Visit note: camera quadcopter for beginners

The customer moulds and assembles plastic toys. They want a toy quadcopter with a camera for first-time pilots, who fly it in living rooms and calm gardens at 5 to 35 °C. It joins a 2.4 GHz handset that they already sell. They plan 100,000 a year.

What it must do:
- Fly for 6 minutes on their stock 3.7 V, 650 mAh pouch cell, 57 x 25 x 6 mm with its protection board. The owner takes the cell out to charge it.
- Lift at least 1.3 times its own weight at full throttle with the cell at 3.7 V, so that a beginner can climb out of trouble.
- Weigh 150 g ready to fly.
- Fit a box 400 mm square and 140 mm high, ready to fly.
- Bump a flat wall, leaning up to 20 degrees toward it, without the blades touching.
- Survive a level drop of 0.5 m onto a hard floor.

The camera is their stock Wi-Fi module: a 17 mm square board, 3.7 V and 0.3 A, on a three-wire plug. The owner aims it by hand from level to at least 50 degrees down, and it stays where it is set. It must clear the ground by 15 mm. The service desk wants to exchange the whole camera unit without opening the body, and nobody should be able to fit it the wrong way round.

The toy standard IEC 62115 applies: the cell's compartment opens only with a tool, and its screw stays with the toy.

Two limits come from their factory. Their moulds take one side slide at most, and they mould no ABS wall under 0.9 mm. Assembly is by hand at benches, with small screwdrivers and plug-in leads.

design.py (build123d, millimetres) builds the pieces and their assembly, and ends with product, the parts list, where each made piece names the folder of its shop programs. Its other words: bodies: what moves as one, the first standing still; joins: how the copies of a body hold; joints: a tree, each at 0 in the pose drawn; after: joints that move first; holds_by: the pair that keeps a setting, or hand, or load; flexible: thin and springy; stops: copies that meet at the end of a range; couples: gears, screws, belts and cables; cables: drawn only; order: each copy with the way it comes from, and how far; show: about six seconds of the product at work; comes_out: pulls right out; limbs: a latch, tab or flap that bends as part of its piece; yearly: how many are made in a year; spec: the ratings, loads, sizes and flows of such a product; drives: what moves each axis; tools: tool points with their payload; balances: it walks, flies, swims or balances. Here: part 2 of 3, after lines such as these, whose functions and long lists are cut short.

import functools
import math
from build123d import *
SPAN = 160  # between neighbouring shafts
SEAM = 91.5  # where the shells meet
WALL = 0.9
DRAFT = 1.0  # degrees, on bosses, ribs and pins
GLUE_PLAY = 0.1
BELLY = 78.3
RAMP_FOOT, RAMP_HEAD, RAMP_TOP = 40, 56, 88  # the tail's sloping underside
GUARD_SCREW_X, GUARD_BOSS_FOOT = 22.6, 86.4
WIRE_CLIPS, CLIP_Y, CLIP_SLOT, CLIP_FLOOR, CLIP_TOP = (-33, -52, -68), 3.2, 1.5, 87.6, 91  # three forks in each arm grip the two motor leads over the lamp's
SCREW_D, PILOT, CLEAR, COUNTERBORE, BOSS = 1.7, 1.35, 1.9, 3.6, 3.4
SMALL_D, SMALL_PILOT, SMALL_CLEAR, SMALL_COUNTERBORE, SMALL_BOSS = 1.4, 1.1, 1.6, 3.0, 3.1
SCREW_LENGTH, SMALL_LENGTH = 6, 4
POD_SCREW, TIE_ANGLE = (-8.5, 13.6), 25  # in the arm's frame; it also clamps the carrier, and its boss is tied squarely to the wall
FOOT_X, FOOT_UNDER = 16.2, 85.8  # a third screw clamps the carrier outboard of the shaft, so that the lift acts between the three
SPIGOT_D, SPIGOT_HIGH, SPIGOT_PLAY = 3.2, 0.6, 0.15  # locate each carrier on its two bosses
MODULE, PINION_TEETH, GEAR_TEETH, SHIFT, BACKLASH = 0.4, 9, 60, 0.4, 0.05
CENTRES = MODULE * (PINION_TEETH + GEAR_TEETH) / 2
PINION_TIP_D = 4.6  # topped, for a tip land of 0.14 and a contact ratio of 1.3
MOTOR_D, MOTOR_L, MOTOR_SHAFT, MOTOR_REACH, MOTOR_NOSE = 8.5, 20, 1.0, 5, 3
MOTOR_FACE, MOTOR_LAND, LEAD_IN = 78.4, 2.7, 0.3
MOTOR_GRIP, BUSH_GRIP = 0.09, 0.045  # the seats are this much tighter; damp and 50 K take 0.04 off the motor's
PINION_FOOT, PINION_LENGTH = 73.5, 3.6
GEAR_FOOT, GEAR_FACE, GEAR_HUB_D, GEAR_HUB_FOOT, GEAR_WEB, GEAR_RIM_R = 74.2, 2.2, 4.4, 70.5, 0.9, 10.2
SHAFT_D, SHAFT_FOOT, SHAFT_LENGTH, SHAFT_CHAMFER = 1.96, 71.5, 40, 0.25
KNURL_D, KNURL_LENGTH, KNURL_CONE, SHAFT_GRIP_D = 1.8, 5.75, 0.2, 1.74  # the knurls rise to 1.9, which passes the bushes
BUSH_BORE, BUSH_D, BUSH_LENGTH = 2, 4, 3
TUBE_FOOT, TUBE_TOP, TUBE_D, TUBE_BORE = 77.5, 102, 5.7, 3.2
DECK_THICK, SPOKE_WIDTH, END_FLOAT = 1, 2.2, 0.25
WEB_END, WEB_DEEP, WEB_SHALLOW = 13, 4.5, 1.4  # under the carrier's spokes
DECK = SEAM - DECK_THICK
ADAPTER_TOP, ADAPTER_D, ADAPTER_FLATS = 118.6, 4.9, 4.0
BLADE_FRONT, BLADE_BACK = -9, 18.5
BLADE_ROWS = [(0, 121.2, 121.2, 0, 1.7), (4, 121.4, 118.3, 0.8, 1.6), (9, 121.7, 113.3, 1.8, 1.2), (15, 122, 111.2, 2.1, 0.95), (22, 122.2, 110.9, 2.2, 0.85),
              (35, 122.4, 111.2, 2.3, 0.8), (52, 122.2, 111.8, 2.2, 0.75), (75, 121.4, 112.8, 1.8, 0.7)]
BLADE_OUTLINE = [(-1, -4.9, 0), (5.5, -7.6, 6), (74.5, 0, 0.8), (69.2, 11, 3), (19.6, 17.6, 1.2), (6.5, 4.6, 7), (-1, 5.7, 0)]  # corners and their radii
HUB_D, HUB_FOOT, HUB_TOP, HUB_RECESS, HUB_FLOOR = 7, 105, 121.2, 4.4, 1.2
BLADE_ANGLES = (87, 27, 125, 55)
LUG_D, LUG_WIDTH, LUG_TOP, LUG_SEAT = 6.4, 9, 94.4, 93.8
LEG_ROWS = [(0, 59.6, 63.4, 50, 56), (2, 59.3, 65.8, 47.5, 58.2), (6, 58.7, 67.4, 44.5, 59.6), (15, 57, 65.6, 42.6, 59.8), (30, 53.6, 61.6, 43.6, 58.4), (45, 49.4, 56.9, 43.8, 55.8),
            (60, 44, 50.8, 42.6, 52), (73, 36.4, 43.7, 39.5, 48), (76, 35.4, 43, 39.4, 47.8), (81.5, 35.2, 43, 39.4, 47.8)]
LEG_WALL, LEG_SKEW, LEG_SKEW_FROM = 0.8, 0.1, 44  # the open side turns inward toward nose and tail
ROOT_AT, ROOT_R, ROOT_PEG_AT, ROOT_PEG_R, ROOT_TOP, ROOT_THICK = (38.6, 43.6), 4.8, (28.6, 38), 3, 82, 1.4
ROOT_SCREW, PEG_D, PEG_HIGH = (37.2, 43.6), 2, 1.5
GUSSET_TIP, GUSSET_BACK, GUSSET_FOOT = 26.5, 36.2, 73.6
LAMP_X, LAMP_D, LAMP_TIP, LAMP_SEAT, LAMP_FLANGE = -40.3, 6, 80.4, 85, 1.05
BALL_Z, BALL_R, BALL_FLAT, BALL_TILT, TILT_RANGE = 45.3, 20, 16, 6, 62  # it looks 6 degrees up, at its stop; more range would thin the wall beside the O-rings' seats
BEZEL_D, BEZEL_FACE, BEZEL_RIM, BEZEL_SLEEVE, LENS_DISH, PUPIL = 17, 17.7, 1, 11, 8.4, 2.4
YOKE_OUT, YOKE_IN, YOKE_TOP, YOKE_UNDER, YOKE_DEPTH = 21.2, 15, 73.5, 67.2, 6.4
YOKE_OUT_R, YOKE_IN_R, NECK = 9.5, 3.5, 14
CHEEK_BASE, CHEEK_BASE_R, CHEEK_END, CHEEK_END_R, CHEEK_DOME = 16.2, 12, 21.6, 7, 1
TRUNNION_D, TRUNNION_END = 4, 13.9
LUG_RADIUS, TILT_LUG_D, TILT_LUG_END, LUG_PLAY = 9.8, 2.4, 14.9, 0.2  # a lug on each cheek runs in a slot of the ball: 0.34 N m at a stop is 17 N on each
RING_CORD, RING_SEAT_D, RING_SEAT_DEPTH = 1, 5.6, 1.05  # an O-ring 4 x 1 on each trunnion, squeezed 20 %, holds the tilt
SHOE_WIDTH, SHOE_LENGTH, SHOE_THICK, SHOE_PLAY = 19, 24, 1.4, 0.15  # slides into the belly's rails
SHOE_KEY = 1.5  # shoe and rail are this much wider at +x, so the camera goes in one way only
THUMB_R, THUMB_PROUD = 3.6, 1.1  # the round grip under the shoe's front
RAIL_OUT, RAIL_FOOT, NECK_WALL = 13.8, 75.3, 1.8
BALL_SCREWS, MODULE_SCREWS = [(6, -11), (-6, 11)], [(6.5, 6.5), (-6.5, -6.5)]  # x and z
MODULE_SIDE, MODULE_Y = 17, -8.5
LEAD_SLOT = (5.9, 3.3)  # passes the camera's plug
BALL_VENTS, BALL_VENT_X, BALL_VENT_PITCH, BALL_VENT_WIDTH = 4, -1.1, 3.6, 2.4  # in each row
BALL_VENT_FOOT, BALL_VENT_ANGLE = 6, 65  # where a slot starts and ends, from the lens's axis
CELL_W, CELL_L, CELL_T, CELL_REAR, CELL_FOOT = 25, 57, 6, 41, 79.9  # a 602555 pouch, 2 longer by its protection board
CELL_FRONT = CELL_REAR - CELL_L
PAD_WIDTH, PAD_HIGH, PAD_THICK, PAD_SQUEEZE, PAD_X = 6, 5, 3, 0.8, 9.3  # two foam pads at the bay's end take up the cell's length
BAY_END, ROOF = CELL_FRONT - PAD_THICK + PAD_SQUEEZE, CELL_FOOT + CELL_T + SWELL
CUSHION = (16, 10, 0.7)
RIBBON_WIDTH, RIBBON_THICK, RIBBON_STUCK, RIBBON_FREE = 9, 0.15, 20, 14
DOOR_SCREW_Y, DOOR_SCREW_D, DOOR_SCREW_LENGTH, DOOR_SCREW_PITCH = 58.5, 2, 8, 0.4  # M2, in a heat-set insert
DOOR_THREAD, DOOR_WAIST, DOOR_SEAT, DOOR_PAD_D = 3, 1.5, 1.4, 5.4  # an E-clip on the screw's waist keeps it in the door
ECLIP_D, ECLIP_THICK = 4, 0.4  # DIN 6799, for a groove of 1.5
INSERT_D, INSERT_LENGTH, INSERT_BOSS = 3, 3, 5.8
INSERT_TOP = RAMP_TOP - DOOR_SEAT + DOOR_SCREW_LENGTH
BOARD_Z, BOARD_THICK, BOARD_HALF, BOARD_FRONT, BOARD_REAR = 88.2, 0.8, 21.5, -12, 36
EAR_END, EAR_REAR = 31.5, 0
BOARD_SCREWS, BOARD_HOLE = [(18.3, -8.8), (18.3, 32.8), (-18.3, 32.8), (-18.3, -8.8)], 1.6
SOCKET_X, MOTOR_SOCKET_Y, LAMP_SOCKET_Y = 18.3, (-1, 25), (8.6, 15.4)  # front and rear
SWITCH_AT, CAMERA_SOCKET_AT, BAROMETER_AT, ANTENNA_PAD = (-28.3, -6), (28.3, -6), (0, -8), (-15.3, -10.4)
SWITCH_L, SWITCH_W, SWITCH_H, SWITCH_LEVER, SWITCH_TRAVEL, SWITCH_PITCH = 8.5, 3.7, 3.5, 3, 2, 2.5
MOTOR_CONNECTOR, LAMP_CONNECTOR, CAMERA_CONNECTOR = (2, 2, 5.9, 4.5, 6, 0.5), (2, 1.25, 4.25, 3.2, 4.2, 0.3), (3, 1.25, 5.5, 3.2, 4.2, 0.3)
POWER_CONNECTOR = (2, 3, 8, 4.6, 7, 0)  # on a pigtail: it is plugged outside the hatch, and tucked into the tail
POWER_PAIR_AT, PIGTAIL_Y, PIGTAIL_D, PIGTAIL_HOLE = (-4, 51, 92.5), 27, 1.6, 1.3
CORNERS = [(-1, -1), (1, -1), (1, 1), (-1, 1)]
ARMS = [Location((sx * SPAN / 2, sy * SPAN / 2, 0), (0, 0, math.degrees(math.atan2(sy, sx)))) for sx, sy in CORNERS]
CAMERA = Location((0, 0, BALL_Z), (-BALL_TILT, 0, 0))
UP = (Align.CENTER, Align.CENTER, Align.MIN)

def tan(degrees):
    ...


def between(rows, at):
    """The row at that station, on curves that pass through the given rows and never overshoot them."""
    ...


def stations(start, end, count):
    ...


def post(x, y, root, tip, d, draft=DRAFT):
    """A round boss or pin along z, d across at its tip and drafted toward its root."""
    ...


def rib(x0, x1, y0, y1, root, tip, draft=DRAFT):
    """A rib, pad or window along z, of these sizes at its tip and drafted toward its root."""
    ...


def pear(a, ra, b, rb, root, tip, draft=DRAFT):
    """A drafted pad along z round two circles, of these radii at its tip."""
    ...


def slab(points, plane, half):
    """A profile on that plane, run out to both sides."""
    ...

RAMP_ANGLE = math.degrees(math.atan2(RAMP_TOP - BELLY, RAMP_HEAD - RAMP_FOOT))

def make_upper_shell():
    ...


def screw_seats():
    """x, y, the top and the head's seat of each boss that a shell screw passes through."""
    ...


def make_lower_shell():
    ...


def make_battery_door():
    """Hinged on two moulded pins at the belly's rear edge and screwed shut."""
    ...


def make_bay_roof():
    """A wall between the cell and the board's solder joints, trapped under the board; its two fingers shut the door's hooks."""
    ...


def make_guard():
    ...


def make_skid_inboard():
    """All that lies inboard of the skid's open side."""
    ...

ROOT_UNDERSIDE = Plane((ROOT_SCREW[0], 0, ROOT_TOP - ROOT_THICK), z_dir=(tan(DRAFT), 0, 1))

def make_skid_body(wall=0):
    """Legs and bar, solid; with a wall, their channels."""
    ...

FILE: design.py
def skid_gussets():
    near = LEG_ROWS[-1][3]
    with BuildPart() as gusset:
        add(slab([(GUSSET_TIP, ROOT_TOP), (GUSSET_TIP, ROOT_TOP - ROOT_THICK), (GUSSET_BACK, GUSSET_FOOT), (GUSSET_BACK, ROOT_TOP)], Plane.XZ.offset(near + 0.6), 0.6))
        for side in (1, -1):
            split(bisect_by=Plane((GUSSET_TIP, -near - 0.6 + side * 0.38, 0), z_dir=(tan(0.6), -side, 0)))
        split(bisect_by=ROOT_UNDERSIDE, keep=Keep.BOTTOM)
    return [gusset.part, gusset.part.mirror(Plane.XZ)]


def skid_roots():
    """The plates that are screwed under the arms, each with a peg."""
    with BuildPart() as root:
        add(pear(ROOT_AT, ROOT_R, ROOT_PEG_AT, ROOT_PEG_R, ROOT_TOP - 2, ROOT_TOP))
        split(bisect_by=ROOT_UNDERSIDE)
        add(post(*ROOT_PEG_AT, ROOT_TOP, ROOT_TOP + PEG_HIGH, PEG_D - 0.1, 2))
        with Locations((*ROOT_SCREW, ROOT_TOP)):
            Hole(CLEAR / 2)
    return [root.part, root.part.mirror(Plane.XZ)]


def make_skid():
    with BuildPart() as skid:
        add(make_skid_body())
        add(make_skid_body(LEG_WALL), mode=Mode.SUBTRACT)
        add(make_skid_inboard(), mode=Mode.SUBTRACT)
        add(skid_roots())
        add(skid_gussets())
    return skid.part


# Propellers and their drive, about the rotor's axis


def blade_lines():
    """At each station along a blade: the three control points of its middle line, from front to back, and its thickness."""
    for x in stations(0, BLADE_ROWS[-1][0], 20):
        _, front, back, camber, thick = between(BLADE_ROWS, x)
        yield Vector(x, BLADE_FRONT, front), Vector(x, (BLADE_FRONT + BLADE_BACK) / 2, (front + back) / 2 + 2 * camber), Vector(x, BLADE_BACK, back), thick


def make_blade():
    """A cambered, twisted plate along +x, cut to the blade's outline."""
    wires = []
    for a, middle, b, thick in blade_lines():
        edge, belly = Vector(0, 0, thick * 0.42), Vector(0, 0, thick * 0.58)
        wires.append(Wire([Edge.make_bezier(a + edge, middle + belly, b + edge), Edge.make_line(b + edge, b - edge),
                           Edge.make_bezier(b - edge, middle - belly, a - edge), Edge.make_line(a - edge, a + edge)]))
    with BuildPart() as blade:
        add(Solid.make_loft(wires))
        with BuildSketch(Plane.XY.offset(HUB_FOOT)) as outline:
            Polygon(*[corner[:2] for corner in BLADE_OUTLINE], align=None)
            for x, y, radius in BLADE_OUTLINE:
                if radius:
                    fillet(outline.vertices().sort_by_distance((x, y, 0))[0], radius)
        extrude(amount=20, mode=Mode.INTERSECT)
    return blade.part


def adapter_outside(play=0.0):
    """The drafted stub with two flats that drives a propeller."""
    with BuildPart() as stub:
        for z in (TUBE_TOP + END_FLOAT, ADAPTER_TOP):
            less = 2 * (z - HUB_FOOT) * tan(0.55) - play
            with BuildSketch(Plane.XY.offset(z)):
                Circle((ADAPTER_D - less) / 2)
                Rectangle(ADAPTER_D + 1, ADAPTER_FLATS - less, mode=Mode.INTERSECT)
        loft(ruled=True)
    return stub.part


def hub_recess():
    return [post(0, 0, HUB_TOP + 2, ADAPTER_TOP + HUB_FLOOR, HUB_RECESS, 2), post(0, 0, HUB_TOP, ADAPTER_TOP, CLEAR, 0)]


@functools.cache
def make_propeller_a():
    """Turns clockwise, seen from above."""
    blade = make_blade()
    with BuildPart() as propeller:
        with PolarLocations(0, 2):
            add(blade)
        add(post(0, 0, HUB_TOP, HUB_FOOT, HUB_D - 0.3, 0.55))
        add(adapter_outside(0.08), mode=Mode.SUBTRACT)
        add(hub_recess(), mode=Mode.SUBTRACT)
    return propeller.part


def make_propeller_b():
    """Turns anticlockwise."""
    with BuildPart() as propeller:
        add(make_propeller_a())
        mirror(about=Plane.XZ, mode=Mode.REPLACE)
    return propeller.part


def adapter_bore():
    """A pilot on the plain shaft, and the seat on its knurl."""
    top, pilot, seat = SHAFT_FOOT + SHAFT_LENGTH, SHAFT_D / 2 - 0.01, SHAFT_GRIP_D / 2
    return turned(0, [(pilot, TUBE_TOP), (pilot, top - KNURL_LENGTH), (seat, top - KNURL_LENGTH + KNURL_CONE), (seat, top)])


def make_propeller_adapter():
    """Pressed on the shaft's upper knurl. The screw's hole runs through, so that a pin drives shaft and gear out for renewal."""
    with BuildPart() as adapter:
        add(adapter_outside())
        add(adapter_bore(), mode=Mode.SUBTRACT)
        with Locations((0, 0, ADAPTER_TOP)):
            Hole(PILOT / 2)
    return adapter.part


def shaft_profile(journal=SHAFT_D):
    """Radii and heights, from one end to the other."""
    end = [(0, 0), (KNURL_D / 2 - SHAFT_CHAMFER, 0), (KNURL_D / 2, SHAFT_CHAMFER), (KNURL_D / 2, KNURL_LENGTH), (journal / 2, KNURL_LENGTH + KNURL_CONE)]
    return end + [(r, SHAFT_LENGTH - z) for r, z in end[::-1]]


def make_rotor_shaft():
    """Both ends are alike, reduced and knurled, and the journal between them is ground."""
    with BuildPart() as shaft:
        with BuildSketch(Plane.XZ):
            Polygon(*shaft_profile(), align=None)
        revolve(axis=Axis.Z)
    return shaft.part


def gear_outline(teeth, shift, topped=math.inf):
    """Involute teeth of 20 degrees, with one tooth on +x."""
    pitch = MODULE * teeth / 2
    base, tip, root = pitch * math.cos(math.radians(20)), min(pitch + MODULE * (1 + shift), topped / 2), pitch - MODULE * (1.25 - shift)
    involute = lambda r: math.tan(math.acos(min(base / r, 1))) - math.acos(min(base / r, 1))
    half = lambda r: (MODULE * (math.pi / 2 + 2 * shift * tan(20)) - BACKLASH) / (2 * pitch) + involute(pitch) - involute(r)
    at = lambda r, angle: Vector(r * math.cos(angle), r * math.sin(angle))
    middle, step, edges = (max(base, root) + tip) / 2, 2 * math.pi / teeth, []
    for k in range(teeth):
        rising, falling = ([at(r, k * step + side * half(r)) for r in (root, middle, tip)] for side in (-1, 1))
        edges += [Edge.make_three_point_arc(*rising), Edge.make_line(rising[2], falling[2]), Edge.make_three_point_arc(*falling[::-1]),
                  Edge.make_line(falling[0], at(root, (k + 1) * step - half(root)))]
    return Face(Wire(edges))


def make_main_gear():
    """A spoked wheel, pressed on the shaft's lower knurl."""
    with BuildPart() as gear:
        with BuildSketch(Plane.XY.offset(GEAR_FOOT)):
            add(gear_outline(GEAR_TEETH, -SHIFT))
        extrude(amount=GEAR_FACE)
        add(post(0, 0, GEAR_FOOT - 1, GEAR_FOOT + GEAR_FACE - GEAR_WEB, 2 * GEAR_RIM_R, 2), mode=Mode.SUBTRACT)
        with Locations((0, 0, GEAR_FOOT + GEAR_FACE)), PolarLocations(6.5, 6):
            Hole(2.5)
        add(post(0, 0, GEAR_FOOT + GEAR_FACE, GEAR_HUB_FOOT, GEAR_HUB_D))
        add(post(0, 0, GEAR_FOOT + GEAR_FACE, TUBE_FOOT - END_FLOAT, BUSH_D - 0.3))
        with Locations((0, 0, TUBE_FOOT)):
            Hole(SHAFT_GRIP_D / 2, TUBE_FOOT - SHAFT_FOOT)
    return gear.part


def make_pinion():
    """Comes pressed on the motor's shaft."""
    with BuildPart() as pinion:
        with BuildSketch():
            add(gear_outline(PINION_TEETH, SHIFT, PINION_TIP_D))
            Circle(MOTOR_SHAFT / 2, mode=Mode.SUBTRACT)
        extrude(amount=PINION_LENGTH)
    return pinion.part


def turned(x, profile):
    """A bore along z from its radii and heights."""
    with BuildPart() as bore:
        with BuildSketch(Plane.XZ):
            Polygon((0, profile[0][1]), *profile, (0, profile[-1][1]), align=None)
        revolve(axis=Axis.Z)
    return Location((x, 0, 0), (0, 0, 90)) * bore.solid()


def carrier_bores():
    """From above: the motor's seat, the upper bush's seat and the shaft's way; from below: the lower bush's seat."""
    seat, motor, land = (BUSH_D - BUSH_GRIP) / 2, (MOTOR_D - MOTOR_GRIP) / 2, MOTOR_FACE + MOTOR_LAND
    mouth = motor + (SEAM - land) * tan(0.6)
    cup = turned(-CENTRES, [(mouth + LEAD_IN / 2, SEAM), (mouth, SEAM - LEAD_IN), (motor, land), (motor, MOTOR_FACE), (2.7, MOTOR_FACE), (2.7, TUBE_FOOT)])
    upper, lower = (turned(0, [(seat + LEAD_IN / 2, end), (seat, end - way * LEAD_IN), (seat, end - way * BUSH_LENGTH), (TUBE_BORE / 2 + 0.12, end - way * BUSH_LENGTH), (TUBE_BORE / 2, DECK)])
                    for end, way in ((TUBE_TOP, 1), (TUBE_FOOT, -1)))
    return [cup, upper], [lower]


def crush_ribs():
    """Three narrow ribs carry the motor's seat straight on up its drafted cup."""
    crest = (MOTOR_D - MOTOR_GRIP) / 2
    ridge = slab([(crest, -0.15), (crest + 0.4, -0.55), (crest + 0.4, 0.55), (crest, 0.15)], Plane.XY.offset((MOTOR_FACE + SEAM) / 2), (SEAM - MOTOR_FACE) / 2 - 1)
    return [Location((-CENTRES, 0, 0), (0, 0, angle)) * ridge for angle in (60, 180, 300)]


def spoke_web():
    """The sloping web under a spoke of the carrier, along +x."""
    with BuildPart() as web:
        add(rib(TUBE_D / 2 - 0.5, WEB_END, -WALL / 2, WALL / 2, DECK, DECK - WEB_DEEP))
        split(bisect_by=Plane((WEB_END, 0, DECK - WEB_SHALLOW), z_dir=(WEB_SHALLOW - WEB_DEEP, 0, WEB_END - TUBE_D / 2 - 1)))
    return web.part


def make_carrier():
    """Holds motor and bushes at the gears' centre distance, and is screwed down at the ends of its three spokes."""
    x, y = POD_SCREW
    sleeve, spokes = MOTOR_D + 1.8, [side * math.degrees(math.atan2(y, x)) for side in (0, 1, -1)]
    with BuildPart() as carrier:
        with BuildSketch(Plane.XY.offset(DECK)):
            with Locations((x, y), (x, -y)):
                Circle(2.4)
            with Locations((FOOT_X, 0)):
                Circle(SMALL_BOSS / 2 + 0.2)
            for angle in spokes:
                Rectangle(FOOT_X, SPOKE_WIDTH, rotation=angle, align=(Align.MIN, Align.CENTER))
        extrude(amount=DECK_THICK)
        add([post(0, 0, DECK, TUBE_TOP, TUBE_D), post(0, 0, DECK, TUBE_FOOT, TUBE_D)])
        add([post(-CENTRES, 0, DECK, TUBE_FOOT, sleeve - 0.2), post(-CENTRES, 0, DECK, SEAM, sleeve + 0.3)])
        add(rib(-CENTRES, 0, -WALL / 2, WALL / 2, DECK, TUBE_FOOT + 0.5, 0.6))
        add([Rot(0, 0, angle) * spoke_web() for angle in spokes])
        add([post(x, side * y, DECK, DECK - SPIGOT_HIGH, SPIGOT_D, 0) for side in (1, -1)])
        for bores in carrier_bores():
            add(bores, mode=Mode.SUBTRACT)
        add(crush_ribs())
        with Locations((x, y, SEAM), (x, -y, SEAM)):
            Hole(CLEAR / 2)
        with Locations((FOOT_X, 0, SEAM)):
            Hole(SMALL_CLEAR / 2)
    return carrier.part


def make_bush():
    with BuildPart() as bush:
        Cylinder(BUSH_D / 2, BUSH_LENGTH, align=UP)
        chamfer(bush.edges().filter_by(GeomType.CIRCLE), 0.2)
        Hole(BUSH_BORE / 2)
    return bush.part


def make_motor_can():
    """8520 coreless motor; the front face on z = 0, the shaft toward +z."""
    with BuildPart() as can:
        with Locations((0, 0, -MOTOR_L / 2)):
            Cylinder(MOTOR_D / 2, MOTOR_L)
        fillet(can.edges().group_by(Axis.Z)[-1], 0.4)
        with Locations((0, 0, 0.2)):
            Cylinder(MOTOR_NOSE / 2, 0.6)
        with Locations((0, 0, -MOTOR_L)):
            Cylinder(MOTOR_D / 2 - 0.5, 0.8, mode=Mode.SUBTRACT)
        with Locations((0, 0, 0.5)):
            Hole(MOTOR_SHAFT / 2 + 0.03, MOTOR_L - 1.5)
    return can.part


def make_motor_shaft():
    with BuildPart() as shaft:
        with Locations((0, 0, 3 - MOTOR_L)):
            Cylinder(MOTOR_SHAFT / 2, MOTOR_REACH + MOTOR_L - 3, align=UP)
        chamfer(shaft.edges().group_by(Axis.Z)[-1], 0.1)
    return shaft.part


# Lamps


def make_lamp_lens():
    """A clear dome that is glued into the arm and holds a 3 mm LED."""
    top = LAMP_SEAT + LAMP_FLANGE
    with BuildPart() as lens:
        with BuildSketch(Plane.XZ):
            with BuildLine():
                ThreePointArc((0, LAMP_TIP), (1.9, LAMP_TIP + 0.65), (LAMP_D / 2 - 0.05, LAMP_TIP + 2.2))
                Polyline((LAMP_D / 2 - 0.05, LAMP_TIP + 2.2), (LAMP_D / 2, LAMP_TIP + 2.6), (LAMP_D / 2, LAMP_SEAT), (LAMP_D / 2 + 0.8, LAMP_SEAT), (LAMP_D / 2 + 0.8, top),
                         (1.7, top), (1.55, top - LEAD_IN), (1.55, top - 2.7), (1.25, top - 3.9), (0.6, top - 4.4), (0, top - 4.4), (0, LAMP_TIP))
            make_face()
        revolve(axis=Axis.Z)
    return lens.part


def make_led():
    """T-1 lamp, 3 mm: the flange's front on z = 0, the dome toward +z, the leads clipped."""
    with BuildPart() as led:
        Cylinder(1.5, 4.15, align=UP)
        fillet(led.edges().group_by(Axis.Z)[-1], 1.45)
        with Locations((0, 0, -0.5)):
            Cylinder(1.9, 1)
        with Locations((0, 1.27, -1.75), (0, -1.27, -1.75)):
            Box(0.5, 0.5, 1.5)
    return led.part


# Camera: the ball's pieces lie about its centre, with the lens toward -y


def make_ball(side, wall):
    """The solid front (side -1) or rear half of the ball; with a wall, the room inside."""
    radius = BALL_R - wall
    with BuildPart() as ball:
        with BuildSketch():
            with BuildLine():
                RadiusArc((radius, 0), (0, side * radius), -side * radius)
                Polyline((0, side * radius), (0, 0), (radius, 0))
            make_face()
        revolve(axis=Axis.Y)
        for x in (1, -1):
            split(bisect_by=Plane((x * (BALL_FLAT - wall), 0, 0), z_dir=(-x, -side * tan(DRAFT), 0)))
        if side < 0:
            split(bisect_by=Plane((0, (BEZEL_RIM + wall) * bool(wall) - BEZEL_FACE, 0), z_dir=(0, 1, 0)))
    return ball.part


def along_y(solid):
    """Turns what was built along z so that it lies along y."""
    return Plane((0, 0, 0), x_dir=(1, 0, 0), z_dir=(0, 1, 0)).location * solid


def ball_post(x, z, root, tip, d, draft=DRAFT):
    return along_y(post(x, -z, root, tip, d, draft))


def tilt_slots(side):
    """The way of the cheeks' lugs through the flats of one half, open toward the seam; its far end is a stop of the tilt."""
    last = math.radians(TILT_RANGE - BALL_TILT if side > 0 else BALL_TILT)
    out, on = Vector(math.sin(last), math.cos(last)), Vector(math.cos(last), -math.sin(last))
    reach, stop = TILT_LUG_D / 2 + LUG_PLAY, on * (TILT_LUG_D / 2 + 0.01)
    far, near = out * math.sqrt((LUG_RADIUS + reach) ** 2 - stop.length ** 2) + stop, out * (LUG_RADIUS - (0.7 if side > 0 else reach)) + stop
    with BuildPart() as slot:
        with BuildSketch(Plane.YZ.offset(TILT_LUG_END - 0.3)):
            with BuildLine():
                start, end, low = (0, LUG_RADIUS + reach), (side * far.X, far.Y), (side * near.X, near.Y)
                RadiusArc(start, end, side * (LUG_RADIUS + reach))
                Polyline(end, low, (0, near.Y - near.X * tan(DRAFT)), start)
            make_face()
        extrude(amount=BALL_FLAT + 0.5 - TILT_LUG_END)
    return [slot.part, slot.part.mirror(Plane.YZ)]


@functools.cache
def make_ball_hollow(side):
    with BuildPart() as hollow:
        add(make_ball(side, WALL))
        seats = [along_y(rib(x * (BALL_FLAT - 0.5), x * TRUNNION_END, -3.8, 3.8, side * BALL_R, 0, 0.6)) for x in (1, -1)]
        if side < 0:
            bosses = [ball_post(x, z, -BALL_R, 0, SMALL_BOSS) for x, z in BALL_SCREWS] + [ball_post(x, z, -BALL_R, MODULE_Y, SMALL_BOSS) for x, z in MODULE_SCREWS]
            holes = [ball_post(x, z, 0, -5, SMALL_PILOT, 0) for x, z in BALL_SCREWS] + [ball_post(x, z, MODULE_Y, MODULE_Y - 4, SMALL_PILOT, 0) for x, z in MODULE_SCREWS]
        else:
            bosses = [ball_post(x, z, BALL_R, 0, SMALL_BOSS + 0.1 + 2 * WALL, 0.6) for x, z in BALL_SCREWS]
            holes = [ball_post(x, z, 0, 0.8, SMALL_BOSS + 0.1, 0) for x, z in BALL_SCREWS]
        add(bosses + seats, mode=Mode.SUBTRACT)
        add(holes + tilt_slots(side))
        with Locations(Rotation(0, 90, 0)):
            Cylinder(TRUNNION_D / 2 + 0.1, 2 * BALL_FLAT + 2)
            with Locations((0, 0, BALL_FLAT), (0, 0, -BALL_FLAT)):
                Cylinder(RING_SEAT_D / 2, 2 * RING_SEAT_DEPTH)
        split(bisect_by=Plane((0, 0, 0), z_dir=(0, side, 0)))
    return hollow.part


def lead_slot():
    x, z = LEAD_SLOT
    return along_y(rib(-x / 2, x / 2, -z / 2, z / 2, BALL_R + 1, BALL_R - 2))


def ball_windows(side):
    if side < 0:
        return [ball_post(0, 0, -BALL_R, BEZEL_RIM - BEZEL_FACE, BEZEL_D + 0.3, 8), ball_post(0, 0, -BALL_R, 1.5 + WALL - BEZEL_FACE, BEZEL_SLEEVE + GLUE_PLAY, 0)]
    screws = [ball_post(x, z, BALL_R, 0.8 + WALL, SMALL_COUNTERBORE, 0.6) for x, z in BALL_SCREWS] + [ball_post(x, z, 3, 0.8, SMALL_CLEAR, 0) for x, z in BALL_SCREWS]
    return screws + [lead_slot()]

def ball_vents():
    """Two rows of slots in the rear half, above and below the leads, let the rotors' wash through to cool the module."""
    inside, outside = BALL_R / 4, BALL_R + 1
    with BuildPart() as slot:
        for y in (inside, outside):
            less = (outside - y) * tan(DRAFT)
            with BuildSketch(Plane.XZ.offset(-y)):
                with Locations((0, BALL_VENT_FOOT + less)):
                    RectangleRounded(BALL_VENT_WIDTH - 2 * less, y * tan(BALL_VENT_ANGLE) - BALL_VENT_FOOT - less, WALL / 2, align=(Align.CENTER, Align.MIN))
        loft(ruled=True)
    return [Rot(0, turn, 0) * Pos(BALL_VENT_X + k * BALL_VENT_PITCH, 0) * slot.solid() for turn in (0, 180) for k in range(BALL_VENTS)]


def ball_spigots():
    """The front half's bosses run on into the rear half, and locate it."""
    with BuildPart() as spigots:
        add([ball_post(x, z, 0, 0.8, SMALL_BOSS - 0.04) for x, z in BALL_SCREWS])
        add([ball_post(x, z, 0, 0.8, SMALL_PILOT, 0) for x, z in BALL_SCREWS], mode=Mode.SUBTRACT)
    return spigots.solids()


def make_ball_front():
    with BuildPart() as half:
        add(make_ball(-1, 0))
        add(make_ball_hollow(-1), mode=Mode.SUBTRACT)
        add(ball_windows(-1), mode=Mode.SUBTRACT)
        add(ball_spigots())
    return half.part


def make_ball_rear():
    with BuildPart() as half:
        add(make_ball(1, 0))
        add(make_ball_hollow(1), mode=Mode.SUBTRACT)
        add(ball_windows(1) + ball_vents(), mode=Mode.SUBTRACT)
    return half.part


def make_bezel():
    """The ring round the lens, dished toward the pupil; its face on z = 0, its sleeve toward +z."""
    with BuildPart() as bezel:
        with BuildSketch(Plane.XZ):
            Polygon((PUPIL / 2, 0.9), (LENS_DISH / 2 - 0.4, 0.3), (LENS_DISH / 2, -0.3), (BEZEL_D / 2 - 0.3, -0.1), (BEZEL_D / 2, 0.2), (BEZEL_D / 2, BEZEL_RIM), (BEZEL_SLEEVE / 2, BEZEL_RIM),
                    (BEZEL_SLEEVE / 2, 3.2), (BEZEL_SLEEVE / 2 - 0.3, 3.5), (BEZEL_SLEEVE / 2 - 1.2, 3.5), (BEZEL_SLEEVE / 2 - 1.25, 1.3), (PUPIL / 2, 1.9), align=None)
        revolve(axis=Axis.Z)
    return bezel.part


def make_camera_module():
    """Wi-Fi camera as sold: its board's front on z = 0, lens holder and barrel toward +z, radio shield and lead socket behind."""
    with BuildPart() as module:
        with BuildSketch():
            RectangleRounded(MODULE_SIDE, MODULE_SIDE, 1.5)
            with Locations(*MODULE_SCREWS):
                Circle(SMALL_CLEAR / 2, mode=Mode.SUBTRACT)
        extrude(amount=-0.8)
        Box(8, 8, 3.5, align=UP)
        Cylinder(3.5, BEZEL_FACE + MODULE_Y - 2.1, align=UP)
        with Locations((0, 0, -1.8)):
            Box(9, 14, 2)
        with Locations((0, 0, -4.3)):
            Box(5.5, 3.2, 3)
    return module.part


def yoke_outline(less):
    """The inverted U, in x and z from the ball's centre, that much slimmer all round."""
    out, inner, top, under = YOKE_OUT - less, YOKE_IN + less, YOKE_TOP - BALL_Z - less, YOKE_UNDER - BALL_Z + less
    cheek = CHEEK_BASE + 0.3 + less
    with BuildSketch() as outline:
        half = [(out, 0), (out, top), (inner, under), (inner, CHEEK_BASE_R + 2.3), (cheek, CHEEK_BASE_R + 0.2), (cheek, 0)]
        Polygon(*half[:2], *[(-x, z) for x, z in half[1::-1] + half[:1:-1]], *half[2:], align=None)
        fillet([v for v in outline.vertices() if abs(v.Y - top) < 0.01], YOKE_OUT_R - less)
        fillet([v for v in outline.vertices() if abs(v.Y - under) < 0.01], YOKE_IN_R + less)
    return outline.face()


def yoke_pockets():
    """Arms, cheeks and neck are cored from behind."""
    rear = CHEEK_BASE_R + 1
    with BuildPart() as pockets:
        for y, less in ((1 - YOKE_DEPTH / 2, 1.25), (rear, 1)):
            with BuildSketch(Plane.XZ.offset(-y)):
                add(yoke_outline(less))
        loft(ruled=True)
        for x in (1, -1):
            for y, width, height in ((-5.4, 2, 8), (-2.6, 2.1, 12.4), (rear, 2.5, 13)):
                with BuildSketch(Plane.XZ.offset(-y)):
                    with Locations((x * (YOKE_OUT + CHEEK_BASE + 0.3) / 2, 0)):
                        Rectangle(width, height)
            loft(ruled=True)
        add(along_y(rib(NECK_WALL + 0.35 - NECK / 2, NECK / 2 - NECK_WALL - 0.35, BALL_Z - YOKE_TOP - 0.3, BALL_Z - BELLY + SHOE_THICK + 0.4, rear, 1.3 - YOKE_DEPTH / 2)))
    return pockets.part


def shoe_gussets(top, under):
    """The neck's side walls run out under the shoe as gussets."""
    gussets = []
    for x, side in CORNERS:
        with BuildPart() as gusset:
            add(along_y(rib(x * (NECK / 2 - NECK_WALL + 0.1), x * (NECK / 2 - 0.35), -under - 0.5, -top, 0, side * (SHOE_LENGTH / 2 - 1), 0.6)))
            split(bisect_by=Plane((0, side * YOKE_DEPTH / 2, top), z_dir=(0, side * (top - under), (SHOE_LENGTH - YOKE_DEPTH) / 2 - 1.5)))
        gussets.append(gusset.part)
    return gussets


def shoe_grip(under):
    """The round rib under the shoe's front, which the thumb pushes."""
    with BuildPart() as grip:
        add(ball_post(0, under - THUMB_PROUD + THUMB_R, 0.5 - YOKE_DEPTH / 2, 0.05 - SHOE_LENGTH / 2, 2 * THUMB_R))
        split(bisect_by=Plane.XY.offset(under + 0.5), keep=Keep.BOTTOM)
    return grip.part


def make_yoke():
    """Built about the ball's centre."""
    top, shoe = YOKE_TOP - BALL_Z, BELLY - BALL_Z - SHOE_PLAY
    with BuildPart() as yoke:
        for y, less in ((-YOKE_DEPTH / 2, 0.08), (0, 0), (YOKE_DEPTH / 2, 0.08)):
            with BuildSketch(Plane.XZ.offset(y)):
                add(yoke_outline(less))
        loft(ruled=True)
        with BuildPart(mode=Mode.PRIVATE) as cheek:
            with BuildSketch():
                with BuildLine():
                    Polyline((CHEEK_END + CHEEK_DOME, 0), (CHEEK_BASE, 0), (CHEEK_BASE, CHEEK_BASE_R), (CHEEK_BASE + 0.4, CHEEK_BASE_R), (CHEEK_BASE + 1.5, CHEEK_BASE_R - 1.4), (CHEEK_END, CHEEK_END_R))
                    TangentArc((CHEEK_END + CHEEK_DOME, 0), (CHEEK_END, CHEEK_END_R), tangent=(0, 1))
                make_face()
            revolve(axis=Axis.X)
            for side in (1, -1):
                split(bisect_by=Plane((CHEEK_BASE + 0.01, 0, 0), z_dir=(1, -side * tan(0.7), 0)))
            for d, end, z in ((TRUNNION_D, TRUNNION_END, 0), (TILT_LUG_D, TILT_LUG_END, LUG_RADIUS)):
                add(Solid.make_cylinder(d / 2, CHEEK_BASE + 0.5 - end, Plane((end, 0, z), z_dir=(1, 0, 0))))
            chamfer(cheek.faces().sort_by(Axis.X)[0].edges(), LEAD_IN)
        add([cheek.part, cheek.part.mirror(Plane.YZ)])
        for side in (1, -1):
            add(along_y(rib(0.1 - NECK / 2, NECK / 2 - 0.1, 0.5 - shoe, 0.5 - top, 0, side * (YOKE_DEPTH / 2 - 0.2))))
            add(along_y(rib(0.1 - SHOE_WIDTH / 2, SHOE_WIDTH / 2 + SHOE_KEY - 0.1, 0.09 - shoe, SHOE_THICK - 0.09 - shoe, 0, side * SHOE_LENGTH / 2, 0.57)))
        chamfer(yoke.faces().sort_by(Axis.Y)[-1].edges().filter_by(lambda edge: edge.center().Z > top), LEAD_IN)
        add(shoe_gussets(top, shoe - SHOE_THICK) + [shoe_grip(shoe - SHOE_THICK)])
        add(yoke_pockets(), mode=Mode.SUBTRACT)
    return yoke.part


# Electrics


def pin_places(connector):
    pins, pitch = connector[:2]
    return [(k - (pins - 1) / 2) * pitch for k in range(pins)]


MOTOR_SOCKETS = [(sx * SOCKET_X, MOTOR_SOCKET_Y[sy > 0]) for sx, sy in CORNERS]
LAMP_SOCKETS = [(sx * SOCKET_X, LAMP_SOCKET_Y[sy > 0]) for sx, sy in CORNERS]
SOCKET_TURNS = [180 * (sy > 0) for _, sy in CORNERS]  # plus is each socket's own -y pin, with the key at its +x, so like plugs suit every corner
BOARD_OUTLINE = [(EAR_END, BOARD_FRONT), (EAR_END, EAR_REAR), (BOARD_HALF, EAR_REAR), (BOARD_HALF, BOARD_REAR)]
BOARD_OUTLINE += [(-x, y) for x, y in BOARD_OUTLINE[::-1]]
BOARD_CORNER, MOTOR_PIN_HOLE, FINE_PIN_HOLE, SWITCH_PIN_HOLE, ANTENNA_HOLE = 1, 0.75, 0.5, 0.9, 0.6


def pin_shifts(connector, k):
    """How far along y the plus and the minus pin of corner k's socket lie from its middle."""
    return [round(pin * math.cos(math.radians(SOCKET_TURNS[k])), 3) for pin in pin_places(connector)]


def make_flight_board():
    with BuildPart() as board:
        with BuildSketch() as outline:
            Polygon(*BOARD_OUTLINE, align=None)
            fillet(outline.vertices(), BOARD_CORNER)
            with Locations(*BOARD_SCREWS):
                Circle(BOARD_HOLE / 2, mode=Mode.SUBTRACT)
            for places, connector, hole in ((MOTOR_SOCKETS, MOTOR_CONNECTOR, MOTOR_PIN_HOLE), (LAMP_SOCKETS, LAMP_CONNECTOR, FINE_PIN_HOLE), ([CAMERA_SOCKET_AT], CAMERA_CONNECTOR, FINE_PIN_HOLE)):
                with Locations(*[(x, y + pin) for x, y in places for pin in pin_places(connector)]):
                    Circle(hole / 2, mode=Mode.SUBTRACT)
            with Locations(*[(pin, PIGTAIL_Y) for pin in pin_places(POWER_CONNECTOR)]):
                Circle(PIGTAIL_HOLE / 2, mode=Mode.SUBTRACT)
            with Locations(SWITCH_AT), GridLocations(1, SWITCH_PITCH, 1, 3):
                Circle(SWITCH_PIN_HOLE / 2, mode=Mode.SUBTRACT)
            with Locations(ANTENNA_PAD):
                Circle(ANTENNA_HOLE / 2, mode=Mode.SUBTRACT)
        extrude(amount=BOARD_THICK)
    return board.part


def make_socket(connector):
    """A keyed socket: its foot on z = 0, its pins in a row along y."""
    _, _, length, width, height, pin = connector
    with BuildPart() as socket:
        Box(width, length, height, align=UP)
        with Locations((0, 0, 1.2)):
            Box(width - 0.9, length - 0.9, height, align=UP, mode=Mode.SUBTRACT)
            with Locations((width / 2 - 0.45, 0, 0)):
                Box(0.9, 1, height, align=UP, mode=Mode.SUBTRACT)
        if pin:
            with Locations(*[(0, y, -0.9) for y in pin_places(connector)]):
                Box(pin, pin, 1.8)
    return socket.part


def make_plug(connector):
    """Its plug, as it sits in the socket."""
    _, _, length, width, height, _ = connector
    with BuildPart() as plug:
        with Locations((0, 0, 1.2)):
            Box(width - 0.9 + PLUG_GRIP, length - 0.9 + PLUG_GRIP, height - 1.2, align=UP)
            with Locations((width / 2 - 0.45, 0, 0)):
                Box(0.8, 0.9, height - 1.2, align=UP)
        with Locations((0, 0, height)):
            Box(width - 0.4, length, PLUG_HEAD, align=UP)
    return plug.part


PLUG_HEAD, PLUG_GRIP = 1.2, 0.04


def make_switch_body():
    """Slide switch: its foot on z = 0, its travel along y."""
    with BuildPart() as body:
        Box(SWITCH_W, SWITCH_L, SWITCH_H, align=UP)
        with Locations((0, 0, SWITCH_H)):
            Box(1.7, 2 + SWITCH_TRAVEL + 0.2, 2, mode=Mode.SUBTRACT)
        with Locations((0, 0, -0.9)), GridLocations(1, SWITCH_PITCH, 1, 3):
            Box(0.4, 0.6, 1.8)
    return body.part


def make_switch_lever():
    with BuildPart() as lever:
        with Locations((0, -SWITCH_TRAVEL / 2, SWITCH_H - 0.95)):
            Box(1.5, 2, SWITCH_LEVER + 0.95, align=UP)
    return lever.part


def make_cell():
    """Lithium polymer pouch with its protection board under tape at +y."""
    with BuildPart() as cell:
        Box(CELL_W, CELL_L, CELL_T, align=(Align.CENTER, Align.MIN, Align.MIN))
        fillet(cell.edges().filter_by(Axis.Y), 1.8)
        chamfer(cell.faces().sort_by(Axis.Y)[0].edges(), 0.4)
    return cell.part


FOAM_SIDE, FOAM_HOLE, FOAM_THICK = 6.5, 3.5, 3


def make_barometer_foam():
    """Open-cell foam that keeps the rotors' wash from the barometer."""
    with BuildPart() as foam:
        Box(FOAM_SIDE, FOAM_SIDE, FOAM_THICK, align=UP)
        Box(FOAM_HOLE, FOAM_HOLE, 1.3, align=UP, mode=Mode.SUBTRACT)
    return foam.part


def make_cell_pad():
    """Soft foam on a stop of the bay; its stuck face on y = 0."""
    with BuildPart() as pad:
        Box(PAD_WIDTH, PAD_THICK, PAD_HIGH, align=(Align.CENTER, Align.MIN, Align.CENTER))
    return pad.part


def make_cell_cushion():
    """Soft foam on the cell, which the bay's roof squeezes, so that the cell doesn't rattle."""
    with BuildPart() as cushion:
        Box(*CUSHION, align=UP)
    return cushion.part


def make_pull_ribbon():
    """Tape under the cell, whose free end lies on the door: the cell is drawn out by it, and not by its leads."""
    slope = math.radians(RAMP_ANGLE)
    top = [(-RIBBON_STUCK, 0), (0.6, 0), (0.6 + RIBBON_FREE * math.cos(slope), RIBBON_FREE * math.sin(slope))]
    with BuildPart() as ribbon:
        add(slab(top + [(y, z - RIBBON_THICK) for y, z in top[::-1]], Plane.YZ, RIBBON_WIDTH / 2))
    return ribbon.part


BEAD_HIGH = 3
CAMERA_WIRES = [(-1.25, 0.6), (0, 0.6), (1.25, 0.6), (0, -0.7)]  # x and z in the ball's slot: three leads and the aerial


def make_pigtail_bead():
    """Hot-melt on the board takes the pull on the pigtail off its solder joints."""
    with BuildPart() as bead:
        with BuildSketch():
            SlotOverall(6.4, 4.6)
        extrude(amount=BEAD_HIGH)
        fillet(bead.edges().group_by(Axis.Z)[-1], 1)
        with Locations(*[(pin, 0, BEAD_HIGH) for pin in pin_places(POWER_CONNECTOR)]):
            Hole(PIGTAIL_D / 2 + 0.05)
    return bead.part


def make_camera_bead():
    """Hot-melt fills the ball's slot from inside, as grommet and strain relief."""
    with BuildPart() as bead:
        add(ball_post(0, 0, BALL_R, BALL_R - BEAD_HIGH, 8, 10))
        Sphere(BALL_R - WALL, mode=Mode.INTERSECT)
        add(lead_slot())
        split(bisect_by=Plane((0, BALL_R - 0.4, 0), z_dir=(0, -1, 0)))
        add([ball_post(x, z, BALL_R, 0, 1, 0) for x, z in CAMERA_WIRES], mode=Mode.SUBTRACT)
    return bead.part


def make_screw(d, length):
    """Thread-forming pan head screw with a cross recess."""
    head, high = 1.9 * d, 0.8 * d
    with BuildPart() as screw:
        with BuildSketch(Plane.XZ):
            Polygon((0, -length), (0.15, -length), (d / 2, 0.8 * d - length), (d / 2, 0), (head / 2, 0), (head / 2, 0.6 * high), (0.34 * head, high), (0, high), align=None)
        revolve(axis=Axis.Z)
        with Locations((0, 0, high)):
            Box(0.55 * head, 0.22 * d, high, mode=Mode.SUBTRACT)
            Box(0.22 * d, 0.55 * head, high, mode=Mode.SUBTRACT)
    return screw.part


def make_door_screw():
    """Captive pan head screw: a short thread at the end of a waist."""
    d = DOOR_SCREW_D
    with BuildPart() as screw:
        with BuildSketch(Plane.XZ):
            Polygon((0, -DOOR_SCREW_LENGTH), (0.38 * d, -DOOR_SCREW_LENGTH), (d / 2, 0.12 * d - DOOR_SCREW_LENGTH), (d / 2, DOOR_THREAD - DOOR_SCREW_LENGTH),
                    (DOOR_WAIST / 2, DOOR_THREAD - DOOR_SCREW_LENGTH), (DOOR_WAIST / 2, 0), (d, 0), (d, 0.36 * d), (0.6 * d, 0.8 * d), (0, 0.8 * d), align=None)
        revolve(axis=Axis.Z)
        with Locations((0, 0, 0.8 * d)):
            Box(d, 0.22 * d, d, mode=Mode.SUBTRACT)
            Box(0.22 * d, d, d, mode=Mode.SUBTRACT)
    return screw.part


def make_door_clip():
    """E-clip, open toward +y."""
    with BuildPart() as clip:
        with BuildSketch():
            Circle(ECLIP_D / 2)
            Circle(DOOR_WAIST / 2, mode=Mode.SUBTRACT)
            Rectangle(0.85 * DOOR_WAIST, ECLIP_D, align=(Align.CENTER, Align.MIN), mode=Mode.SUBTRACT)
        extrude(amount=ECLIP_THICK)
    return clip.part


def make_door_insert():
    with BuildPart() as insert:
        Cylinder(INSERT_D / 2, INSERT_LENGTH, align=(Align.CENTER, Align.CENTER, Align.MAX))
        Hole(DOOR_SCREW_D / 2)
    return insert.part


def make_friction_ring():
    with BuildPart() as ring:
        Torus((TRUNNION_D + RING_CORD) / 2, RING_CORD / 2)
    return ring.part


AERIAL_D, AERIAL_BEND, AERIAL_RUN = 0.8, 3.5, 25


def make_aerial():
    """A quarter wave of insulated wire: it stands in the board, on z = 0, and is bent toward the nose."""
    with BuildPart() as aerial:
        with BuildLine(Plane.YZ):
            TangentArc((0, 0), (-AERIAL_BEND, AERIAL_BEND), tangent=(0, 1))
            Line((-AERIAL_BEND, AERIAL_BEND), (-AERIAL_BEND - AERIAL_RUN, AERIAL_BEND))
        with BuildSketch():
            Circle(AERIAL_D / 2)
        sweep()
        Cylinder(ANTENNA_HOLE / 2 - 0.1, BOARD_THICK + 0.5, align=(Align.CENTER, Align.CENTER, Align.MAX))
    return aerial.part


# Leads

BOARD_TOP = BOARD_Z + BOARD_THICK


def lead(d, colour, points, start, end, *straights):
    """One wire through these points, each (x, y, z) on the frame or (x, y, z, body); it leaves along start, arrives along end, and runs straight from each point of these numbers to the next."""
    places = [Vector(*point[:3]) for point in points]
    ways = [Vector(start), *((b - a).normalized() + (c - b).normalized() for a, b, c in zip(places, places[1:], places[2:])), Vector(end)]
    for straight in straights:
        ways[straight] = ways[straight + 1] = places[straight + 1] - places[straight]
    through = [[(*point, "frame")[3], [round(v, 2) for v in place], [round(v, 3) for v in way.normalized()]] for point, place, way in zip(points, places, ways)]
    return {"d": d, "finish": f"{colour} plastic", "through": through}


def in_arm(corner, x, y, z):
    """A point in an arm's frame, with y toward the waist."""
    px, py, _ = (ARMS[1] * Pos(x, y)).position
    return corner[0] * px, -corner[1] * py, z


def motor_leads(k):
    """White and black mark the anticlockwise motors, red and blue the clockwise ones, as seen from their pinions; white and red are plus."""
    corner, (x, y) = CORNERS[k], MOTOR_SOCKETS[k]
    rear, top, laid = MOTOR_FACE + MOTOR_L - 0.4, BOARD_TOP + MOTOR_CONNECTOR[4] + PLUG_HEAD, CLIP_FLOOR + 1.1
    for side, shift, colour in zip((-1, 1), pin_shifts(MOTOR_CONNECTOR, k), (("white", "black"), ("red", "blue"))[k % 2]):
        pin, across = y + shift, CLIP_Y + side * (CLIP_SLOT / 2 - 0.38)
        pod = [(-CENTRES + 1.6, side * 1.4, rear), (-CENTRES - 1.8, side * 1.3, rear + 3.2), (-21.5, 0.8 + side, 96.6), (-26, 2.4 + side / 2, 91.2)]
        arm = [in_arm(corner, *point) for point in (*pod, (WIRE_CLIPS[0] + 1, across, laid), (WIRE_CLIPS[-1] - 1, across, laid))]
        if corner[1] < 0:
            body = [(corner[0] * (24 + side / 2), -16, 92.5), (corner[0] * (20.5 + side / 2), -7.5, 98.6 + side / 2), (x, pin - 2.9, top + 3.9 + side / 2)]
        else:
            body = [(corner[0] * 28, 24.6 + shift * 0.7, 92.5), (corner[0] * 24.8, 24 + shift, 97.6), (x + corner[0] * 3, pin - 0.4, top + 3.5)]
        yield lead(0.8, colour, [*arm, *body, (x, pin, top)], (0, 0, 1), (0, 0, -1), len(pod))


def lamp_leads(k):
    corner, (x, y) = CORNERS[k], LAMP_SOCKETS[k]
    foot, top, laid = LAMP_SEAT + LAMP_FLANGE + 2.5, BOARD_TOP + LAMP_CONNECTOR[4] + PLUG_HEAD, CLIP_FLOOR + 0.35
    for side, shift, colour in zip((-1, 1), pin_shifts(LAMP_CONNECTOR, k), ("red", "black")):
        pin, across = y + shift, CLIP_Y + side * 0.35
        lamp = [(LAMP_X, side * 1.27, foot), (LAMP_X - 2.4, side * 0.9, foot + 2.2), (LAMP_X - 6.5, 1.2 + side * 0.5, foot - 0.3)]
        arm = [in_arm(corner, *point) for point in (*lamp, (WIRE_CLIPS[1] + 0.7, across, laid), (WIRE_CLIPS[-1] - 1, across, laid))]
        if corner[1] < 0:
            body = [(corner[0] * (26.5 + side * 0.4), -17, 90.4), (corner[0] * (24 + side * 0.4), 0, 94)]
        else:
            body = [(corner[0] * (27.8 + side * 0.4), 22, 90.4), (corner[0] * 23.6, pin + 2.6, 95)]
        yield lead(0.6, colour, [*arm, *body, (x + corner[0] * 2.2, pin + corner[1] * 1.2, top + 2.6), (x, pin, top)], (0, 0, 1), (0, 0, -1), len(lamp))


def cell_leads():
    """From the cell to its plug, and the pigtail from the board to the socket; both are long enough to come out of the hatch."""
    x, y, z = POWER_PAIR_AT
    plug, middle = x + POWER_CONNECTOR[4] + PLUG_HEAD, CELL_FOOT + CELL_T / 2
    for side, colour in ((1, "red"), (-1, "black")):
        pin = side * POWER_CONNECTOR[1] / 2
        loop = [(-5.5 + pin, CELL_REAR, middle), (-5 + pin, 45.8, 88), (-2.5 + pin, 42.5, 95.5 - pin / 2), (6, 37.5 + pin / 2, 98.5 - pin / 2), (13.5 - pin / 2, 40.5 + pin / 2, 97 - pin / 3), (14 - pin, 47.5 - pin / 2, 94)]
        yield lead(PIGTAIL_D, colour, [*loop, (9.5, y - pin + 0.6, z), (plug, y - pin, z)], (0, 1, 0), (-1, 0, 0))
        stem = [(pin, PIGTAIL_Y, BOARD_TOP + high) for high in (0, BEAD_HIGH)]
        loop = [(-6 + pin / 2, 28.5 + pin / 2, 99.5 + pin / 2), (-13.5 + pin / 2, 35, 99 + pin / 2), (-16.5 + pin, 45 - pin / 2, 94.5)]
        yield lead(PIGTAIL_D, colour, [*stem, *loop, (-10.5 + pin / 2, y - 0.4 - pin, z), (x, y - pin, z)], (0, 0, 1), (1, 0, 0), 0)


def in_ball(x, y, z):
    return (*(CAMERA * Pos(x, y, z)).position, "camera")


LENS_WAY = [round(v, 4) for v in (CAMERA * Pos(0, -1, 0)).position - CAMERA.position]


def through_slot(x, z):
    return [in_ball(x, BALL_R + out, z) for out in (1, -BEAD_HIGH - 0.5)]


def spare_turn(radius):
    """A slack turn inside the ball, from the slot inward: it lets the halves stand 30 apart while they are wired or opened."""
    turn = [(0.55, 90, 11.8), (1, 20, 9.6), (1, -70, 7.8), (1, -160, 6), (0.9, -250, 4.2)]
    return [in_ball(share * radius * math.cos(math.radians(angle)), y, share * radius * math.sin(math.radians(angle))) for share, angle, y in turn]


def camera_leads():
    """Supply, return and shutter hang in a slack loop behind the yoke; the Wi-Fi aerial loops out to the other side."""
    x, y = CAMERA_SOCKET_AT
    for k, colour, wire in zip((-1, 0, 1), ("red", "yellow", "black"), CAMERA_WIRES):
        loop = [(x, y + k * CAMERA_CONNECTOR[1], BOARD_Z - CAMERA_CONNECTOR[4] - PLUG_HEAD), (x + 0.4 + k * 0.9, -4.5 + k, 66 - k), (24.5 + k, 3 + k, 61 - 1.4 * k), (9, 13 + k, 63.3 + 0.6 * k),
                *((u + 0.7 * k, v + 0.3 * k, w + 0.7 * k) for u, v, w in ((-6, 15.5, 68), (-12.5, 21.5, 72.6), (-9, 28.5, 67))), (-2 + k, 29 + k / 2, 51)]
        yield lead(0.9, colour, [*loop, *through_slot(*wire), *spare_turn(7.5 + k), in_ball(wire[0], MODULE_Y + 5.8, wire[1])], (0, 0, -1), LENS_WAY, len(loop))
    inside = [in_ball(3.5, MODULE_Y + 2.8, 4), *spare_turn(5.5)[::-1]]
    aerial = [*inside, *through_slot(*CAMERA_WIRES[-1])[::-1], (-8, 28, 41), (-22, 28, 40.5), (-33, 28, 34.5), (-36.7, 27, 26), (-29, 25, 20), (-16, 25, 26), (6, 33, 38), (31.5, 13, 56.5)]
    yield lead(0.8, "black", aerial, [-v for v in LENS_WAY], (1, -0.8, 0.7), len(inside))


if __name__ == "__main__":
    turned_over = Rotation(180, 0, 0)
    rotors = [Location((sx * SPAN / 2, sy * SPAN / 2, 0), (0, 0, angle)) for (sx, sy), angle in zip(CORNERS, BLADE_ANGLES)]
    motors = [arm * Pos(-CENTRES, 0, MOTOR_FACE) * turned_over for arm in ARMS]
    facing_rear = Rotation(-90, 0, 0)
    power_at = Location(POWER_PAIR_AT, (0, 90, 0))
    camera_socket_at = Pos(*CAMERA_SOCKET_AT, BOARD_Z) * turned_over
    switch_at = Pos(*SWITCH_AT, BOARD_Z) * turned_over
    guard, skid, carrier, bush, can, motor_shaft = make_guard(), make_skid(), make_carrier(), make_bush(), make_motor_can(), make_motor_shaft()
    pinion, gear, shaft, adapter, lens, led = make_pinion(), make_main_gear(), make_rotor_shaft(), make_propeller_adapter(), make_lamp_lens(), make_led()
    propeller_a, propeller_b, ring = make_propeller_a(), make_propeller_b(), make_friction_ring()
    screw, small_screw = make_screw(SCREW_D, SCREW_LENGTH), make_screw(SMALL_D, SMALL_LENGTH)
    slim_screw, pad = make_screw(SMALL_D, SCREW_LENGTH), make_cell_pad()
    motor_sockets, lamp_sockets = ([Location((x, y, BOARD_TOP), (0, 0, turn)) for (x, y), turn in zip(places, SOCKET_TURNS)] for places in (MOTOR_SOCKETS, LAMP_SOCKETS))
    motor_socket, motor_plug, lamp_socket, lamp_plug = make_socket(MOTOR_CONNECTOR), make_plug(MOTOR_CONNECTOR), make_socket(LAMP_CONNECTOR), make_plug(LAMP_CONNECTOR)
    assembly = Compound(children=[
        Location() * make_lower_shell(),  # Lower shell-1
        Location() * make_upper_shell(),  # Upper shell-1
        *[arm * carrier for arm in ARMS],  # Carrier
        *[arm * Pos(FOOT_X, 0, SEAM) * small_screw for arm in ARMS],  # Carrier screw
        *[arm * Pos(0, 0, z) * bush for z in (TUBE_FOOT, TUBE_TOP - BUSH_LENGTH) for arm in ARMS],  # Bush
        *[place * can for place in motors],  # Motor can
        *[place * motor_shaft for place in motors],  # Motor shaft
        *[arm * Location((-CENTRES, 0, PINION_FOOT), (0, 0, 180)) * pinion for arm in ARMS],  # Pinion
        *[arm * gear for arm in ARMS],  # Main gear
        *[arm * Pos(0, 0, SHAFT_FOOT) * shaft for arm in ARMS],  # Rotor shaft
        *[rotor * adapter for rotor in rotors],  # Propeller adapter
        *[rotor * propeller_a for rotor in rotors[1::2]],  # Propeller A
        *[rotor * propeller_b for rotor in rotors[::2]],  # Propeller B
        *[rotor * Pos(0, 0, ADAPTER_TOP + HUB_FLOOR) * screw for rotor in rotors],  # Propeller screw
        *[arm * guard for arm in ARMS],  # Guard
        *[arm * Pos(GUARD_SCREW_X, 0, LUG_SEAT) * screw for arm in ARMS],  # Guard screw
        *[Rotation(0, 0, angle) * skid for angle in (0, 180)],  # Skid
        *[Pos(sx * ROOT_SCREW[0], sy * ROOT_SCREW[1], ROOT_TOP - ROOT_THICK) * turned_over * screw for sx, sy in CORNERS],  # Skid screw
        *[Pos(x, y, seat) * turned_over * screw for x, y, _, seat in screw_seats()],  # Shell screw
        *[arm * Pos(LAMP_X, 0) * lens for arm in ARMS],  # Lamp lens
        *[arm * Pos(LAMP_X, 0, LAMP_SEAT + LAMP_FLANGE) * turned_over * led for arm in ARMS],  # LED
        Pos(0, 0, BOARD_Z) * make_flight_board(),  # Flight board-1
        *[Pos(x, y, BOARD_TOP) * small_screw for x, y in BOARD_SCREWS],  # Board screw
        *[place * motor_socket for place in motor_sockets],  # Motor socket
        *[place * motor_plug for place in motor_sockets],  # Motor plug
        *[place * lamp_socket for place in lamp_sockets],  # Lamp socket
        *[place * lamp_plug for place in lamp_sockets],  # Lamp plug
        power_at * make_socket(POWER_CONNECTOR),  # Power socket-1
        power_at * make_plug(POWER_CONNECTOR),  # Power plug-1
        Pos(0, PIGTAIL_Y, BOARD_TOP) * make_pigtail_bead(),  # Pigtail bead-1
        camera_socket_at * make_socket(CAMERA_CONNECTOR),  # Camera socket-1
        camera_socket_at * make_plug(CAMERA_CONNECTOR),  # Camera plug-1
        switch_at * make_switch_body(),  # Switch body-1
        switch_at * make_switch_lever(),  # Switch lever-1
        Pos(*ANTENNA_PAD, BOARD_TOP) * make_aerial(),  # Aerial-1
        Pos(*BAROMETER_AT, BOARD_TOP) * make_barometer_foam(),  # Barometer foam-1
        Location() * make_bay_roof(),  # Bay roof-1
        *[Pos(x * PAD_X, BAY_END, CELL_FOOT + CELL_T / 2) * pad for x in (1, -1)],  # Cell pad
        Pos(0, CELL_FRONT, CELL_FOOT) * make_cell(),  # Cell-1
        Pos(0, BOARD_REAR - CUSHION[1], CELL_FOOT + CELL_T) * make_cell_cushion(),  # Cell cushion-1
        Pos(0, CELL_REAR, CELL_FOOT) * make_pull_ribbon(),  # Pull ribbon-1
        Location() * make_battery_door(),  # Battery door-1
        Pos(0, DOOR_SCREW_Y, INSERT_TOP) * make_door_insert(),  # Door insert-1
        Pos(0, DOOR_SCREW_Y, RAMP_TOP - DOOR_SEAT) * turned_over * make_door_screw(),  # Door screw-1
        Pos(0, DOOR_SCREW_Y, RAMP_TOP) * make_door_clip(),  # Door clip-1
        Pos(0, 0, BALL_Z) * make_yoke(),  # Yoke-1
        *[Location((x * (CHEEK_BASE + BALL_FLAT - RING_SEAT_DEPTH) / 2, 0, BALL_Z), (0, 90, 0)) * ring for x in (1, -1)],  # Friction ring
        CAMERA * make_ball_front(),  # Ball front-1
        CAMERA * make_ball_rear(),  # Ball rear-1
        CAMERA * make_camera_bead(),  # Camera bead-1
        CAMERA * Pos(0, -BEZEL_FACE, 0) * facing_rear * make_bezel(),  # Bezel-1
        CAMERA * Location((0, MODULE_Y, 0), (90, 0, 0)) * make_camera_module(),  # Camera module-1
        *[CAMERA * Pos(x, MODULE_Y + 0.8, z) * facing_rear * small_screw for x, z in MODULE_SCREWS],  # Module screw
        *[CAMERA * Pos(x, 0.8 + WALL, z) * facing_rear * slim_screw for x, z in BALL_SCREWS],  # Ball screw
    ])

FOUR = range(1, 5)
PROPELLERS = ["Propeller B-1", "Propeller A-1", "Propeller B-2", "Propeller A-2"]
MOTOR = (f"coreless motor 8.5 x 20, 3.7 V, 53000 rpm, 0.38 ohm, with leads and a pinion of {PINION_TEETH} teeth, module {MODULE}, "
         f"shifted by +{SHIFT}, {PINION_TIP_D} over the tips")  # two of each hand, alike outside
SWITCH = "miniature slide switch SS12D00-G3, 50 V 0.5 A"
LONG_SCREW, SHORT_SCREW = f"TAPPING {SCREW_D}x{SCREW_LENGTH}", f"TAPPING {SMALL_D}x{SMALL_LENGTH}"
UNSCREWED = round(360 * (DOOR_SCREW_LENGTH - DOOR_THREAD - DOOR_SEAT - ECLIP_THICK) / DOOR_SCREW_PITCH)  # until its thread meets the clip
ABOVE, BELOW, BEHIND_LENS = [0, 0, 1], [0, 0, -1], [-v for v in LENS_WAY]


def copies(name, count):
    return [f"{name}-{k + 1}" for k in range(count)]


def put(names, way=None, travel=None):
    return {"put": [names] if isinstance(names, str) else names, **({"from": way, "travel": travel} if way else {})}


def drive_steps(k):
    spindle = {"group": f"spindle {k}", "steps": [put(f"Rotor shaft-{k}"), put(f"Main gear-{k}", BELOW, 8)]}
    steps = [put(f"Carrier-{k}"), put(f"Bush-{k}", BELOW, 5), put(f"Bush-{k + 4}", ABOVE, 5), put([f"Motor can-{k}", f"Motor shaft-{k}", f"Pinion-{k}"], ABOVE, 32),
             spindle, put(f"@spindle {k}", BELOW, 42), put(f"Propeller adapter-{k}", ABOVE, 12)]
    return [{"group": f"drive {k}", "steps": steps}, put(f"@drive {k}", ABOVE, 30), put(f"Carrier screw-{k}", ABOVE, 10)]


def spin(turns):
    return {f"rotor {k}": 360 * turns * (1 if k % 2 else -1) for k in FOUR}


product = {
    "name": "Toy camera quadcopter",
    "yearly": 100000,
    "pieces": {
        "Lower shell": {"folder": "lower_shell", "material": "ABS", "finish": "black plastic"},
        "Upper shell": {"folder": "upper_shell", "material": "ABS", "finish": "#c8000c plastic"},
        "Battery door": {"folder": "battery_door", "material": "ABS", "finish": "black plastic"},
        "Bay roof": {"folder": "bay_roof", "material": "PP", "finish": "black plastic"},
        "Guard": {"folder": "guard", "material": "PP", "finish": "black plastic"},
        "Skid": {"folder": "skid", "material": "PP", "finish": "black plastic"},
        "Propeller A": {"folder": "propeller_a", "material": "PP", "finish": "#2a2a2a plastic"},
        "Propeller B": {"folder": "propeller_b", "material": "PP", "finish": "#2a2a2a plastic"},
        "Propeller adapter": {"folder": "propeller_adapter", "material": "PA6", "finish": "black plastic"},
        "Carrier": {"folder": "carrier", "material": "PA6-GF30", "finish": "black plastic"},
        "Main gear": {"folder": "main_gear", "material": "acetal (POM)", "finish": "white plastic"},
        "Rotor shaft": {"folder": "rotor_shaft", "material": "stainless steel 304", "finish": "stainless steel"},
        "Lamp lens": {"folder": "lamp_lens", "material": "PC", "finish": "clear"},
        "Yoke": {"folder": "yoke", "material": "ABS", "finish": "black plastic"},

        "Ball front": {"folder": "ball_front", "material": "ABS", "finish": "black plastic"},
        "Ball rear": {"folder": "ball_rear", "material": "ABS", "finish": "black plastic"},
        "Bezel": {"folder": "bezel", "material": "ABS", "finish": "black plastic"},
        "Flight board": {"folder": "flight_board", "material": "FR4", "finish": "green"},
        "Bush": {"bought": "sintered bronze bush 2 x 4 x 3", "material": "sintered bronze", "finish": "bronze", "grams": 0.18},
        "Motor can": {"bought": MOTOR, "material": "steel, nickel plated", "finish": "nickel", "grams": 5.47},
        "Motor shaft": {"bought": MOTOR, "material": "stainless steel", "finish": "steel", "grams": 0.18},
